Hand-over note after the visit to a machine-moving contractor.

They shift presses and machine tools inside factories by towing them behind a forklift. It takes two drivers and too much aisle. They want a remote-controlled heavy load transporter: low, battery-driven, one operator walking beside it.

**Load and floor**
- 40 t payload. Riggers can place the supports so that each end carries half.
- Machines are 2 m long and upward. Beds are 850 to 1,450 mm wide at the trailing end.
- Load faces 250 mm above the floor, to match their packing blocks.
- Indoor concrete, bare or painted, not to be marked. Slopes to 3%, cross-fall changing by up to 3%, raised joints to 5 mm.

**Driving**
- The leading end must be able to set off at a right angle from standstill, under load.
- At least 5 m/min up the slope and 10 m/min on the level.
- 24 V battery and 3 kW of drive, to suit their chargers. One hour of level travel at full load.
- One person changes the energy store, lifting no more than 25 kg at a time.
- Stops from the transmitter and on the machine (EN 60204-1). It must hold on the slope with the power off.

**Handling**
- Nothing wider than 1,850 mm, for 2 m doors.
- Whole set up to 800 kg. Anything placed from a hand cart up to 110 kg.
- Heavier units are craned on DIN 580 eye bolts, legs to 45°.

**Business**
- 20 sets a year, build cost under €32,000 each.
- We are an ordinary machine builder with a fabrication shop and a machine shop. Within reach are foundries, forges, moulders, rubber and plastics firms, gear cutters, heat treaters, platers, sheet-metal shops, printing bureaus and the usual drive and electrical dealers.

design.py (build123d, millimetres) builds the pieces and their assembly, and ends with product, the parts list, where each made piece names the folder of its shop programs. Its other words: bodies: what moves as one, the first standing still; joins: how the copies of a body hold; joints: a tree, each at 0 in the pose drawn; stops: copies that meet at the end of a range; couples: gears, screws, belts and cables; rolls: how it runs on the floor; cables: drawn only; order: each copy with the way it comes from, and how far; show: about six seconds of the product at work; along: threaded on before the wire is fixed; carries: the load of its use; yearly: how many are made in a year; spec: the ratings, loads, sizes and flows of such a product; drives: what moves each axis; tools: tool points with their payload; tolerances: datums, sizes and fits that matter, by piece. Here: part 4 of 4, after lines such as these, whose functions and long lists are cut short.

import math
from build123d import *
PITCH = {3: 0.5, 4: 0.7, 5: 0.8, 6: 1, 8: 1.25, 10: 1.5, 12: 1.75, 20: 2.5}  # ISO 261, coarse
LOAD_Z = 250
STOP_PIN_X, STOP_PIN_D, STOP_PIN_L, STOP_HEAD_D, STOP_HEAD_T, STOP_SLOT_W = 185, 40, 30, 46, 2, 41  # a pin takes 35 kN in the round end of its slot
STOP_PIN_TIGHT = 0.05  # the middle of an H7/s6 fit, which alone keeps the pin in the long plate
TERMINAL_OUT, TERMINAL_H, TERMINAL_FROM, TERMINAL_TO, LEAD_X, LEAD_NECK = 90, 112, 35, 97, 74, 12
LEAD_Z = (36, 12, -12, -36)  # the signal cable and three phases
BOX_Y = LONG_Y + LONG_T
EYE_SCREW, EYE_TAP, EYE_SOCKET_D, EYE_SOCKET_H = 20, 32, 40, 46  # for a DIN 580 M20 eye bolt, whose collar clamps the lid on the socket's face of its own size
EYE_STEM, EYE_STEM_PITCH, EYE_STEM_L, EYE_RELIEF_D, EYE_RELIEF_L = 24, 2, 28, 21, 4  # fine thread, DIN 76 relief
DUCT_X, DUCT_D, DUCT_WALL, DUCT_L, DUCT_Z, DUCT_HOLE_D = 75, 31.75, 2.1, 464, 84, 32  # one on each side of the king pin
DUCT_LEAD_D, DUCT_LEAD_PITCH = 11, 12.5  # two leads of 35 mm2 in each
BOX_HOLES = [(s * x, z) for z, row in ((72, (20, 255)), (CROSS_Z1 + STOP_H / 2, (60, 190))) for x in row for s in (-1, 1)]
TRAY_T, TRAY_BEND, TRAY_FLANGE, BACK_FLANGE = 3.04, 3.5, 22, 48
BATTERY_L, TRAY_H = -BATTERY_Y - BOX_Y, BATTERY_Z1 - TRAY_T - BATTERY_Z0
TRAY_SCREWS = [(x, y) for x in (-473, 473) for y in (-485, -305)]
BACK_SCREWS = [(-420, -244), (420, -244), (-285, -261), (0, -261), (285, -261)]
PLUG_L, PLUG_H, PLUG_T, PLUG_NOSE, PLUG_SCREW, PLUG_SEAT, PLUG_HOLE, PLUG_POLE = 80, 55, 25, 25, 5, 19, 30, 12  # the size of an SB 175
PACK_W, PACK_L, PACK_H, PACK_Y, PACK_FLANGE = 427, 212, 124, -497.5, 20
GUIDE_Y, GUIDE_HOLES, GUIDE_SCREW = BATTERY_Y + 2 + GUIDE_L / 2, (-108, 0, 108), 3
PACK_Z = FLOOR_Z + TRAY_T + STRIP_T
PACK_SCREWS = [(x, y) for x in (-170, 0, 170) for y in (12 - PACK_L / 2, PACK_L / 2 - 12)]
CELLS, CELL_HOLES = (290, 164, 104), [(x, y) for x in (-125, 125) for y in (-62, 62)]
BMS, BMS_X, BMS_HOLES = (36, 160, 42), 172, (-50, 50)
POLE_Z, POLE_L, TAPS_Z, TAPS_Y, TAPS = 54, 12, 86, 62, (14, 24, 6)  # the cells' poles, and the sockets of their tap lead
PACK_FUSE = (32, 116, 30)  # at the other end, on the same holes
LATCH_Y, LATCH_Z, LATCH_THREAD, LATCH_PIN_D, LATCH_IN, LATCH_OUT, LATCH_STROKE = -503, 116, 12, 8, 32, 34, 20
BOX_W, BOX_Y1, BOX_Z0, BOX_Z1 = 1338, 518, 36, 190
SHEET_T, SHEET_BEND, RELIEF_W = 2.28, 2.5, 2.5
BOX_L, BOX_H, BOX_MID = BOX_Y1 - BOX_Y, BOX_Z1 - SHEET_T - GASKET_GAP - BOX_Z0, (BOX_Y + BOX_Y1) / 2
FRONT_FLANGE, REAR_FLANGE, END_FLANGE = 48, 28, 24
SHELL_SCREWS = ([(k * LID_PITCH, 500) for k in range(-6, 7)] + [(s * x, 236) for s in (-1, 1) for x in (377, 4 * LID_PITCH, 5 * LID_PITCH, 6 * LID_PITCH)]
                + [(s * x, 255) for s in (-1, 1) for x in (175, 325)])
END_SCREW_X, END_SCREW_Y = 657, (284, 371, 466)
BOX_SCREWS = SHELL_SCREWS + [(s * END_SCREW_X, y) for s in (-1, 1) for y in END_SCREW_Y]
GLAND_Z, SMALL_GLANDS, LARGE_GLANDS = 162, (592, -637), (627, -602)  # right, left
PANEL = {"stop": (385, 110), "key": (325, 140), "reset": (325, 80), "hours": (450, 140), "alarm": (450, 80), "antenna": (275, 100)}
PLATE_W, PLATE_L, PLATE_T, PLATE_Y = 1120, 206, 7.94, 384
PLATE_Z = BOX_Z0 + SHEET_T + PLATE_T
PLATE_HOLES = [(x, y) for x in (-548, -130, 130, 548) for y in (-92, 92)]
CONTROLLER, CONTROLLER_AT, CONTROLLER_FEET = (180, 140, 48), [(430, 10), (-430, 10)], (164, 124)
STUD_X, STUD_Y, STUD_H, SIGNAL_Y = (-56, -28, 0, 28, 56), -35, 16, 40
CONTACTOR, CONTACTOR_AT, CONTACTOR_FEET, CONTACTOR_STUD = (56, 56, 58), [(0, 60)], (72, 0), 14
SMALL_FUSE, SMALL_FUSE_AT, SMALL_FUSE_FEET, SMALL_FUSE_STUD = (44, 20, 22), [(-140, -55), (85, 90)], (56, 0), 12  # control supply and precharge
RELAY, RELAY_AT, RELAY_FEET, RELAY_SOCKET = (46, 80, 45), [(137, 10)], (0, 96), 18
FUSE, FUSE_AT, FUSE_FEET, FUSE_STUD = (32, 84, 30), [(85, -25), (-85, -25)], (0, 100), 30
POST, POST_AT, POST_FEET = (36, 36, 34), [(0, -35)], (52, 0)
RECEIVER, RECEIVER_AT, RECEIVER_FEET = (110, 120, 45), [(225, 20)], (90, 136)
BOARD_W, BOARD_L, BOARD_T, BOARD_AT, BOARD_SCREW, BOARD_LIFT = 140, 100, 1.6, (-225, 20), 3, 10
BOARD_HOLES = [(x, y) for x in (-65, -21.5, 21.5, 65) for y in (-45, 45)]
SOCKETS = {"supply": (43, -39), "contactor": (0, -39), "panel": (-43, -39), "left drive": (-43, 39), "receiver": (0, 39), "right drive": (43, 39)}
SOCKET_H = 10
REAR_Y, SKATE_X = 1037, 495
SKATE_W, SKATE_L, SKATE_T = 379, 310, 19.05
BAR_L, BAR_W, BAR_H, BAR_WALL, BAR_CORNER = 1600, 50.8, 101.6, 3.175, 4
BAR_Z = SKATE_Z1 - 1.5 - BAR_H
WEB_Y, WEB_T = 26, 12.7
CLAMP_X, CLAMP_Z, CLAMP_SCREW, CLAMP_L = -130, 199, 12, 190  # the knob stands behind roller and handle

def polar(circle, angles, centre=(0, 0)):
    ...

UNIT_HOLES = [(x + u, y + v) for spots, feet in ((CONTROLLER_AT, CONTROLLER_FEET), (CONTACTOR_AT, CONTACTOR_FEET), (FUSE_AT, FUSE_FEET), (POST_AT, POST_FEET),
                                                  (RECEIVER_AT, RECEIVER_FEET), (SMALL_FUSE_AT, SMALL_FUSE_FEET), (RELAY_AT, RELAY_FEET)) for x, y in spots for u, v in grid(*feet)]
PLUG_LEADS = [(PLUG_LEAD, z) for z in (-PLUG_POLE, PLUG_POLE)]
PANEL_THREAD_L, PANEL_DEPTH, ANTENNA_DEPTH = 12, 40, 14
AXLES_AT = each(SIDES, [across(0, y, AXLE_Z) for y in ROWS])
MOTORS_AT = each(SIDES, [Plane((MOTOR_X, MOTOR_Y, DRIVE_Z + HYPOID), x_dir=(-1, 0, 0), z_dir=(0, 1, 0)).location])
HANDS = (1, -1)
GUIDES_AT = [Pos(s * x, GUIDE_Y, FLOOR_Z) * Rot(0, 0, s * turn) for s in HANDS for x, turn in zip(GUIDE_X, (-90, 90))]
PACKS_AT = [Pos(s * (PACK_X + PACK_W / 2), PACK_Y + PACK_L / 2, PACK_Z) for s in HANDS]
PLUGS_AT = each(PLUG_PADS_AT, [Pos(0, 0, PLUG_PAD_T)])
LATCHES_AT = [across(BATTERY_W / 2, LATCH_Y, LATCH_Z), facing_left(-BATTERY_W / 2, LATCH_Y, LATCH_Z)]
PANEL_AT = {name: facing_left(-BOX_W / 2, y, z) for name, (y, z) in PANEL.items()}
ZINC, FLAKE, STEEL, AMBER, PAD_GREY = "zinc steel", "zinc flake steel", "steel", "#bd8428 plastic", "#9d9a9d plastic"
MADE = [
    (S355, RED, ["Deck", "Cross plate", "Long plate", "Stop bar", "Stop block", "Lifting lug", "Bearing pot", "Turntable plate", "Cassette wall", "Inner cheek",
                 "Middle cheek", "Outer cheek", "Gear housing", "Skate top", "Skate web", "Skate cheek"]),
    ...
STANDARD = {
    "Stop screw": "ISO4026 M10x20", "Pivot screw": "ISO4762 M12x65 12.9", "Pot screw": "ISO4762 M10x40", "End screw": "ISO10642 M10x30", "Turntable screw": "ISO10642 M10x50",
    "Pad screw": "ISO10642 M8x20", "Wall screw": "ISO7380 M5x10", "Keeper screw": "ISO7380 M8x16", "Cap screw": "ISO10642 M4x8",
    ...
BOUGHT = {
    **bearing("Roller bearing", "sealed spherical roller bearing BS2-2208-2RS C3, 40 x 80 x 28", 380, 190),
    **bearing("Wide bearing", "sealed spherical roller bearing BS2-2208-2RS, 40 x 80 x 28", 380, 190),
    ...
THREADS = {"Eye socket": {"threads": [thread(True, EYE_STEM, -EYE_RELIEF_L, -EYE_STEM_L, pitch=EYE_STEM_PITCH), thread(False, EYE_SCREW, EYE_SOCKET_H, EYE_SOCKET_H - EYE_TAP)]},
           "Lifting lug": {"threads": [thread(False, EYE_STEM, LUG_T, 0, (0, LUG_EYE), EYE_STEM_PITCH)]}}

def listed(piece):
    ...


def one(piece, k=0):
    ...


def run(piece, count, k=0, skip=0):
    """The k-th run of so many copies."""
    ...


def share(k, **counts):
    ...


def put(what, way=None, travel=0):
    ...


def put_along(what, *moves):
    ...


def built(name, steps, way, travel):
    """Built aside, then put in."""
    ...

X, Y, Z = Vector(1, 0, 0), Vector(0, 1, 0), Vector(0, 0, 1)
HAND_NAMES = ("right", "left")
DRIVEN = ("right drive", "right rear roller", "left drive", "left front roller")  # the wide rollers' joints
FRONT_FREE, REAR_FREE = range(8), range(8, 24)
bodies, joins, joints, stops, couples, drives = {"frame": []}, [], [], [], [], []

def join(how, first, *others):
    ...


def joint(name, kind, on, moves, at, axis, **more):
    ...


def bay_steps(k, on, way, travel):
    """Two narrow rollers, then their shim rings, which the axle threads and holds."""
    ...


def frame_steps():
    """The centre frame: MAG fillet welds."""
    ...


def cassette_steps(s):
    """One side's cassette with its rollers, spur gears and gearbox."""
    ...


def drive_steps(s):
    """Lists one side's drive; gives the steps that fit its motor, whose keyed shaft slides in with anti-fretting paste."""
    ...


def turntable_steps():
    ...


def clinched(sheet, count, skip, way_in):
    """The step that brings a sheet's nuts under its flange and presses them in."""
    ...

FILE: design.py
def battery_box_steps():
    join("weld", "Battery tray-1", "Battery back-1", "Divider-1", *run("Guide angle", 4), *run("Pack stop", 2), *run("Hold down", 4, 1))
    join("weld", "Divider-1", *run("Plug pad", 2), *run("Hold down", 4))
    back = [put("Battery back-1"), clinched("Battery back-1", len(BACK_SCREWS), len(TRAY_SCREWS), Y * -BACK_FLANGE)]
    divider = [put("Divider-1"), put(share(0, Plug_pad=1, Hold_down=2), X, 10), put(share(1, Plug_pad=1, Hold_down=2), -X, 10)]
    steps = [put("Battery tray-1"), clinched("Battery tray-1", len(TRAY_SCREWS), 0, Y * -BATTERY_L), *built("battery back", back, Y, 55),
             *built("divider", divider, Z, 160), put(run("Guide angle", 4) + run("Pack stop", 2), -Y, 260), put(run("Hold down", 2, 2), -X, 40), put(run("Hold down", 2, 3), X, 40)]
    for k in range(4):
        for strip, way in ((2 * k + 1, Plane(GUIDES_AT[k]).y_dir), (2 * k, Z)):
            steps += [put(one("Guide strip", strip), -Y, 260), put(run("Strip screw", len(GUIDE_HOLES), strip), way, 15)]
    for s in range(2):
        out, name = X * HANDS[s], f"{HAND_NAMES[s]} latch"
        bodies[name] = [one("Latch pin", s)]
        joint(name, "slide", "frame", name, LATCHES_AT[s].position, out, range=[0, LATCH_STROKE], holds_by=share(s, Latch_sleeve=1, Latch_pin=1))
        steps += [put(one("Battery plug", s), out, 30), put_along(run("Plug screw", 2, s), out * 40, Z * 120),
                  put(share(s, Latch_sleeve=1, Latch_pin=1), out, 40), put_along(one("Latch nut", s), out * -35, Y * -50)]
    steps = built("battery box", steps, -Y, 60) + [put(run("Box screw", 8), -Y, BATTERY_L + 25), put(run("Eye socket", 2), Z, EYE_SOCKET_H + EYE_STEM_L + 5)]
    return steps + pack_steps(0) + pack_steps(1) + [put("Battery lid-1", Z, 20), put(run("Lid screw", len(TRAY_SCREWS + BACK_SCREWS)), Z, 15)]


def pack_steps(s):
    out, name = X * HANDS[s], f"{HAND_NAMES[s]} pack"
    before = len(TRAY_SCREWS + BACK_SCREWS + BOX_SCREWS + s * PACK_SCREWS)
    lid_screws, nuts = run("Lid screw", len(PACK_SCREWS), 0, before), clinched(one("Pack shell", s), len(PACK_SCREWS), before, X * PACK_W)
    bodies[name] = lid_screws + nuts["put"] + share(2 + s, Plug_pad=1, Plug_screw=2) + share(
        s, Pack_plug=1, Pack_shell=1, Pack_end=1, Pack_plug_end=1, Pack_lid=1, Pack_handle=2, Handle_screw=4, Battery_cells=1, Battery_manager=1, Pack_fuse=1, Lead_grommet=2, Cell_screw=8)
    joint(name, "slide", "frame", name, PACKS_AT[s].position, -Y, range=[0, PACK_L + 40], comes_out=True, after={f"{HAND_NAMES[s]} latch": LATCH_STROKE})
    stops.append({"joint": name, "at": 0, "between": [one("Pack shell", s), one("Pack stop", s)]})
    join("weld", one("Pack shell", s), *share(s, Pack_end=1, Pack_plug_end=1))
    join("weld", one("Pack plug end", s), one("Plug pad", 2 + s))
    join("press", one("Plug pad", 2 + s), *run("Lead grommet", 2, s))
    steps = [put(one("Pack shell", s)), nuts, put(one("Pack end", s), out, 10), put(one("Pack plug end", s), -out, 10), put(one("Plug pad", 2 + s), -out, 10), put(run("Lead grommet", 2, s), out, 15),
             put(run("Pack handle", 2, s), -Y, 10), put_along(run("Handle screw", 4, s), Y * 35, Z * 130), put(one("Pack plug", s), -out, 10), put(run("Plug screw", 2, 2 + s), -out, 30),
             put(share(s, Battery_cells=1, Battery_manager=1, Pack_fuse=1), Z, 130), put(run("Cell screw", 8, s), -Z, 15), put(one("Pack lid", s), Z, 10), put(lid_screws, Z, 15)]
    group, slid_in = built(name, steps, -Y, 260)
    return [group, {**slid_in, "aside": {one("Latch pin", s): list(out * LATCH_STROKE)}}]


def electronics_steps():
    join("weld", "Box shell-1", "Panel end-1", "Plain end-1")
    join("press", "Box shell-1", *run("Plate stud", len(PLATE_HOLES)))
    join("press", "Box lid-1", *run("Eye plug", 2))
    join("press", "Box shell-1", *run("Access plug", len(BOX_HOLES)))
    before, ends = len(TRAY_SCREWS + BACK_SCREWS), len(END_SCREW_Y)
    shell = [put("Box shell-1"), put(run("Plate stud", len(PLATE_HOLES)), -Z, 20), clinched("Box shell-1", len(SHELL_SCREWS), before, X * BOX_W)]
    for k, (end, out) in enumerate((("Panel end", -X), ("Plain end", X))):
        shell += built(end.lower(), [put(one(end)), clinched(one(end), ends, before + len(SHELL_SCREWS) + k * ends, out * -END_FLANGE)], out, 30)
    shell += [put(run("Small gland", 2) + run("Large gland", 2), -Y, 15),
              *(put_along(share(s, Small_gland_nut=1, Large_gland_nut=1), Y * 60, X * -HANDS[s] * 40, Z * 60) for s in range(2)),
              put([one(p) for p in ("Emergency stop button", "Key switch", "Reset button", "Hour meter", "Reversing alarm", "Antenna")], -X, 45),
              put(run("Panel nut", len(PANEL)), X, 45)]
    plate = [put("Mounting plate-1"), put(share(0, Motor_controller=2, Main_contactor=1, Main_fuse=2, Minus_post=1, Control_fuse=2, Safety_relay=1, Radio_receiver=1, Board_spacer=len(BOARD_HOLES)), Z, 15),
             put(run("Plate screw", len(UNIT_HOLES)), Z, 60), put("Control board-1", Z, 10), put(run("Board screw", len(BOARD_HOLES)), Z, 10)]
    return [*built("electronics box", shell, Y, 60), put(run("Box screw", 8, 1), Y, BOX_L + 25), put(run("Access plug", len(BOX_HOLES)), Y, 10), put(run("Eye socket", 2, 1), Z, EYE_SOCKET_H + EYE_STEM_L + 5),
            *built("electrics", plate, Z, 160), put(run("Plate nut", len(PLATE_HOLES)), Z, 20),
            put("Lid gasket-1", Z, 10), put(run("Lid spacer", len(BOX_SCREWS)), Z, 10), put("Box lid-1", Z, 10), put(run("Lid screw", len(BOX_SCREWS), 0, before), Z, 15), put(run("Eye plug", 2), Z, 10)]


def skate_steps(s):
    out, hand = X * HANDS[s], HAND_NAMES[s]
    name, clamp, top = f"{hand} skate", f"{hand} clamp", one("Skate top", s)
    bodies[name] = share(s, Skate_top=1, Skate_web=2, Skate_cheek=6, Bar_rest=1, Skate_handle=2, Skate_pad=1, Rear_axle=2, Axle_circlip=4) + run("Pad screw", 6, 1 + s)
    bodies[clamp] = [one("Clamp screw", s)]
    joint(f"{hand} span", "slide", "bar", name, (HANDS[s] * SKATE_X, REAR_Y, BAR_Z), out, range=[SKATE_W - 2 * SKATE_X, (BAR_L + SKATE_W) / 2 - SKATE_X + 5],
          comes_out=True, after={clamp: 360}, holds_by=[one("Clamp screw", s), "Bar-1"])
    stops.append({"joint": f"{hand} span", "at": SKATE_W - 2 * SKATE_X, "between": [top, one("Skate top", 1 - s)]})
    joint(clamp, "screw", name, clamp, (HANDS[s] * SKATE_X + CLAMP_X, REAR_Y + WEB_Y, CLAMP_Z), Y, pitch=PITCH[CLAMP_SCREW], range=[0, 8.5 * 360], comes_out=True)
    stops.append({"joint": clamp, "at": 0, "between": [one("Clamp screw", s), "Bar-1"]})
    weld, fit = [put(top)], []
    for k, way in ((2 * s, -Y), (2 * s + 1, Y)):
        web, cheeks = one("Skate web", k), run("Skate cheek", 3, k)
        join("weld", top, web, *cheeks, one("Skate handle", k))
        join("weld", web, *cheeks, one("Bar rest", s))
        join("snap", one("Rear axle", k), *run("Axle circlip", 2, k))
        weld += [put(web, -Z, 20), put(cheeks, -Z, 20), put(one("Skate handle", k), way, 20)] + ([put(one("Bar rest", s), Y, 20)] if k == 2 * s else [])
        for bay in (len(AXLES_AT) + 2 * k, len(AXLES_AT) + 2 * k + 1):
            fit += bay_steps(bay, name, way, 140)
        fit += [put(one("Rear axle", k), X * way.Y, SKATE_W), put(one("Axle circlip", 2 * k), -X, 10), put(one("Axle circlip", 2 * k + 1), X, 10)]
    return built(name, weld + fit + [put(one("Skate pad", s), Z, 10), put(run("Pad screw", 6, 1 + s), Z, 25)], out, 500) + [put(one("Clamp screw", s), Y, CLAMP_L + 15)]


def rear_steps():
    bodies["bar"] = ["Bar-1"]
    # The load is the only link: it lies on the turntable and both skates, so the rear set keeps in line with the turntable, and the front unit steers under it.
    joint("wheelbase", "slide", "turntable", "bar", (0, REAR_Y, BAR_Z), Y, range=[0, 1000], loose=True)
    return built("rear set", [put("Bar-1"), *skate_steps(0), *skate_steps(1)], Y, 300)


order = (frame_steps() + cassette_steps(0) + cassette_steps(1) + turntable_steps() + drive_steps(0) + drive_steps(1)
         + battery_box_steps() + electronics_steps() + rear_steps())


def bent(d, *corners):
    """Points and ways of straight runs, joined at the corners by bends of over three diameters' radius."""
    p = [Vector(v) for v in corners]
    ways = [(b - a).normalized() for a, b in zip(p, p[1:])]
    marks = [(p[0], ways[0])]
    for corner, u, v in zip(p[1:], ways, ways[1:]):
        back = 3.2 * d * math.tan(math.radians(u.get_angle(v)) / 2)
        marks += [(corner - u * back, u), (corner + v * back, v)]
    return marks + [(p[-1], ways[-1])]


def slack(way, *points):
    """Points and ways of a free loop that leaves its first point that way; its last point only aims it."""
    p = [Vector(v) for v in points]
    return [(p[0], way)] + [(b, ((b - a).normalized() + (c - b).normalized()).normalized()) for a, b, c in zip(p, p[1:], p[2:])]


def cable(d, finish, marks, body="frame", leaves=0):
    """The first `leaves` points ride on body, the others on the frame."""
    return {"d": d, "finish": finish, "through": [[body if k < leaves else "frame", [round(v, 1) for v in at], [round(v, 3) for v in way]] for k, (at, way) in enumerate(marks)]}


def wire(d, finish, *corners, **more):
    return cable(d, finish, bent(d, *corners), **more)


def on_plate(at, height, x=0, y=0):
    return Vector(at[0] + x, PLATE_Y + at[1] + y, PLATE_Z + height)


def socket(name, x=0):
    return on_plate(BOARD_AT, BOARD_LIFT + BOARD_T + SOCKET_H, SOCKETS[name][0] + x, SOCKETS[name][1])


def over(point, z):
    return Vector(point.X, point.Y, z)


def motor_cables(s):
    """The signal cable and three phases: a slack loop past the gearbox, through a gland, to the controller."""
    h, d, found = HANDS[s], 7.5, []
    for k, lead in enumerate(LEAD_Z):
        start = (MOTORS_AT[s] * Pos(LEAD_X, lead, TERMINAL_FROM - LEAD_NECK)).position
        u, v = polar(8.8, (90, 90 - 120 * h, 90 + 120 * h))[k - 1] if k else (0, 0)
        x, z = (LARGE_GLANDS if k else SMALL_GLANDS)[s] + u, GLAND_Z + v
        if s == 0:
            loop = [(696, 160, start.Z - 3), (662, 104 + 4 * k, 148 - 12 * k), (x + 2, 150, z - 6 - 4 * k)] if k else [(696, 150, 178), (650, 88, 160), (596, 145, 152)]
        elif k:
            loop = [(-694, -178, start.Z - 5), (-690 + 9 * k, -104, 165 - 7 * k), (-688 + 9 * k, -25, 199), (-672 + 9 * k, 80, 184), (x - 8, 155, z + 3)]
        else:
            loop = [(-696, -178, 172), (-686, -105, 192), (-668, -30, 214), (-654, 50, 203), (-641, 135, 171)]
        if k:
            end = on_plate(CONTROLLER_AT[s], CONTROLLER[2] + STUD_H, h * STUD_X[k + 1], STUD_Y)
            inside = [(x, 262 + 10 * k, z), over(end, 150)]
        else:
            end = on_plate(CONTROLLER_AT[s], CONTROLLER[2] + SOCKET_H, h * 9, SIGNAL_Y)
            inside = [(x, 245, z), (x, 320, 177), over(end, 172)]
        gland = (x, BOX_Y - 28, z)
        found.append(cable(d, "#58585a plastic", slack(Y * -h, start, *loop, gland) + bent(d, gland, *inside, end), f"{HAND_NAMES[s]} cassette", 2))
    return found


def power_cables(s):
    """Cells through fuse and manager to the plug, plug to fuse and minus post, fuse to contactor, and on to the controller."""
    h, pack, lug = HANDS[s], f"{HAND_NAMES[s]} pack", STUD_H - 4
    in_pack = lambda x, y, z: (PACKS_AT[s] * Pos(h * x, y, SHEET_T + z)).position
    # The left plugs are the right ones turned over: plus lies high on the right and low on the left, and so on the same pole of every plug
    plus, minus = ((PLUGS_AT[2 + s] * Pos(*lead, PLUG_T / 2)).position for lead in PLUG_LEADS)
    aisle, pole_x, run_z = -(PACK_L + CELLS[1]) / 4 + 1, CELLS[0] / 2 + POLE_L - 2, plus.Z - PACK_Z - SHEET_T
    inside = [
        (10, "red plastic", [plus, plus + X * h * 34, in_pack(-CELLS[0] / 2 - 8, aisle, run_z), in_pack(BMS_X + 10, aisle, run_z), in_pack(BMS_X, -FUSE_STUD - 3, PACK_FUSE[2] + lug)]),
        (10, "red plastic", [in_pack(BMS_X - 2, FUSE_STUD - 3, PACK_FUSE[2] + lug), in_pack(pole_x, 3, POLE_Z)]),
        (10, "black plastic", [minus, Vector(in_pack(-BMS_X, 0, 0).X, minus.Y, minus.Z), in_pack(-BMS_X, -FUSE_STUD - 3, BMS[2] + lug)]),
        (10, "black plastic", [in_pack(2 - BMS_X, FUSE_STUD - 3, BMS[2] + lug), in_pack(-pole_x, 3, POLE_Z)]),
        (5, "grey plastic", [in_pack(-BMS_X, TAPS_Y, BMS[2] + TAPS[2]), in_pack(-BMS_X, TAPS_Y, TAPS_Z), in_pack(-BMS_X, 0, TAPS_Z), in_pack(-CELLS[0] / 2 - TAPS[2], 0, TAPS_Z)])]

    def feed(finish, pole, end):
        start, z = (PLUGS_AT[s] * Pos(0, -pole * PLUG_POLE, PLUG_T / 2)).position, DUCT_Z + h * pole * DUCT_LEAD_PITCH / 2
        return wire(DUCT_LEAD_D, finish, start, start + Y * 15, (start.X, -289, z + 15), (h * DUCT_X, -256, z), (h * DUCT_X, 262, z), end)

    contactor = lambda y: on_plate(CONTACTOR_AT[0], CONTACTOR[2] + lug, h * 4, y * CONTACTOR_STUD)
    stud = lambda k: on_plate(CONTROLLER_AT[s], CONTROLLER[2] + lug, h * STUD_X[k], STUD_Y)
    post = on_plate(POST_AT[0], POST[2] + lug, h * 4)
    return [*(wire(d, finish, *corners, body=pack, leaves=2 * len(corners)) for d, finish, corners in inside),
            feed("red plastic", 1, on_plate(FUSE_AT[s], FUSE[2] + lug, -h * 3, -FUSE_STUD - 3)),
            feed("black plastic", -1, post - Y * 3),
            wire(11, "red plastic", on_plate(FUSE_AT[s], FUSE[2] + lug, -h * 4, FUSE_STUD), contactor(-1) + Vector(h * 40, -20), contactor(-1)),
            wire(11, "red plastic", contactor(1), contactor(1) + X * h * 116, stud(0) + Vector(-h * 64, 0, 10), stud(0) - X * h * 4),
            wire(11, "black plastic", post, post + Vector(h * 56, 0, 20), post + Vector(h * 130, 0, 20), (h * 200, 305, 112), stud(1) + Vector(0, -54, 6), stud(1) - Y * 4)]


def hoop(d, start, end, top):
    """A lead that rises from one socket and drops into another."""
    return wire(d, "grey plastic", start, over(start, top), over(end, top), end)


def control_cables():
    signal = lambda s, x=-12: on_plate(CONTROLLER_AT[s], CONTROLLER[2] + SOCKET_H, HANDS[s] * x, SIGNAL_Y)
    radio = lambda y, x=0: on_plate(RECEIVER_AT[0], RECEIVER[2] + SOCKET_H, x, y * SIGNAL_Y)
    relay = lambda y, x: on_plate(RELAY_AT[0], RELAY[2] + SOCKET_H, x, y * RELAY_SOCKET)
    small_fuse = lambda k, x, height=STUD_H: on_plate(SMALL_FUSE_AT[k], SMALL_FUSE[2] + height, x * SMALL_FUSE_STUD)
    device = lambda name: (PANEL_AT[name] * Pos(0, 0, -(ANTENNA_DEPTH if name == "antenna" else PANEL_DEPTH))).position
    coil, mirror = (on_plate(CONTACTOR_AT[0], 40, x * CONTACTOR[0] / 2, y) for x, y in ((-1, 16), (1, -18)))
    output = on_plate(CONTACTOR_AT[0], CONTACTOR[2] + STUD_H - 4, 0, CONTACTOR_STUD + 3)

    def to_panel(start, name, y, z):
        return wire(4, "grey plastic", start, over(start, z), (-310, y, z), (-510, y, z), device(name) + X * 30, device(name))

    return [wire(5, "red plastic", on_plate(FUSE_AT[1], FUSE[2] + STUD_H - 4, -3, FUSE_STUD - 2), small_fuse(0, 1, STUD_H - 4) + Y * 3),
            wire(5, "red plastic", output, output + Vector(14, 16), output + Vector(40, 16), small_fuse(1, -1)),
            hoop(3, small_fuse(0, -1), socket("supply"), 98), hoop(3, on_plate(POST_AT[0], POST[2] + STUD_H), socket("supply", -2), 138),
            wire(4, "grey plastic", socket("contactor"), over(socket("contactor"), 96), coil + Vector(-70, 0, 10), coil - X * 30, coil),
            hoop(3, socket("contactor", 3), small_fuse(1, 1), 134),
            hoop(6, socket("left drive"), signal(1), 145), hoop(6, socket("right drive"), signal(0), 160), hoop(6, socket("receiver", -3), radio(1, 9), 148),
            hoop(4, socket("receiver", 4), relay(1, -12), 140), hoop(4, relay(1, 0), radio(1, -9), 134),
            hoop(4, relay(1, 12), signal(0, -2), 168), hoop(4, relay(1, -6), signal(1, -2), 176),
            wire(4, "grey plastic", mirror, mirror + X * 20, over(mirror + X * 50, 128), over(relay(-1, -12), 128), relay(-1, -12)),
            to_panel(relay(-1, 0), "stop", 386, 168), to_panel(relay(-1, 12), "reset", 370, 174),
            wire(4, "black plastic", radio(-1), over(radio(-1), 150), (-300, 284, 135), device("antenna") + X * 70, device("antenna")),
            *(to_panel(socket("panel", 4 * k - 4), name, 381 + 5 * k, 128) for k, name in enumerate(("key", "hours", "alarm")))]


WHEELS = [[name, one("Wide tread", k)] for k, name in enumerate(DRIVEN)] + [[f"free roller {k + 1}", one("Narrow tread", k)] for k in (*FRONT_FREE, *REAR_FREE)]


def both(name, value):
    return {f"{hand} {name}": value for hand in HAND_NAMES}


product = {
    "name": "Remote-controlled heavy load transporter robot, 40 t",
    "yearly": 20,
    "pieces": {**{name: {"folder": name.lower().replace(" ", "_"), "material": material, "finish": finish, **THREADS.get(name, {})} for material, finish, names in MADE for name in names},
               # Screws of class 12.9 are coated with zinc flake, ISO 10683: plating would embrittle them.
               **{listed(name): {"bought": size, "finish": FLAKE if size.endswith("12.9") else ZINC} for name, size in STANDARD.items()}, **BOUGHT},
    "bodies": bodies,
    "joins": joins,
    "joints": joints,
    "stops": stops,
    "couples": couples,
    "drives": drives,
    "rolls": {"along": [0, -1, 0], "wheels": WHEELS},
    "tools": [{"on": "Turntable pad-1", "at": [0, 0, LOAD_Z], "payload_kg": 20000},
              *({"on": one("Skate pad", s), "at": [HANDS[s] * SKATE_X, REAR_Y, LOAD_Z], "payload_kg": 10000} for s in range(2))],
    "carries": [{"on": ["Turntable pad-1"], "newtons": 200000}, *({"on": [pad], "newtons": 100000} for pad in run("Skate pad", 2))],
    # Rails:
    #   B+ 24 V: two 60 Ah packs in parallel, each through its 200 A fuse, manager, plug, 35 mm2 leads and a 150 A fuse; 74 A a motor, 150 A at peak.
    #   Each manager is fed by its cells' tap lead, which also brings it the seven cell voltages and the thermistor.
    #   The packs are pulled out and charged through their plugs by a charger of their own, which like the hand transmitter isn't drawn
    #   Drive rail 24 V, 300 A: B+ through the main contactor, by 35 mm2 leads to both controllers. B- meets at the minus post.
    #   Control 24 V, 3 A: from the left main fuse by a short 6 mm2 link to a 5 A fuse, then to the board and the key switch; 5 V, 0.1 A is made on the board.
    #   Precharge, 0.25 A: from the board through the other 5 A fuse, and a short 6 mm2 link to the contactor's output.
    #   Safe 24 V, 2.5 A: control 24 V through the safety relay's first output; it alone feeds the contactor coil and both brakes.
    # Safety relay: each of its two channels runs through a contact of the stop button and a stop relay of the receiver. It closes only by the reset button, and only
    # if the contactor's mirror contact is shut. Its other two outputs go by leads of their own to the controllers' torque-off inputs.
    # Each motor: three 16 mm2 phases from its controller. Its encoder and temperature sensor: the signal cable, to the controller's socket.
    # Each brake: a switch on the board, by the drive lead to the controller's socket and on through the signal cable. Contactor coil and precharge: the contactor socket.
    # Key switch, hour meter and alarm: the board's panel socket. Receiver (supply, CAN) and safety relay (supply, safe rail): the receiver socket. Antenna by coax.
    "cables": motor_cables(0) + motor_cables(1) + power_cables(0) + power_cables(1) + control_cables(),
    "order": order,
    "show": [{"move": both("clamp", 360), "seconds": 0.4},
             {"move": both("span", (BAR_L - SKATE_W) / 2 - SKATE_X), "seconds": 0.8},
             {"move": both("clamp", 0), "seconds": 0.4},
             {"move": {"roll": -800, "turntable": 25}, "seconds": 2.8},
             {"move": {"roll": 0, "turntable": 0}, "seconds": 2.8}],
    "tolerances": {"Stop pin": {"features": [{"at": [(STOP_PIN_D + STOP_PIN_TIGHT) / 2, 0, -STOP_PIN_L / 2], "size": "js6", "ra": 0.8}]}},
    "spec": {"grams": 683000, "volts": 24, "watts": 3000, "run_hours": 1, "size": [1660, None, LOAD_Z]},
}
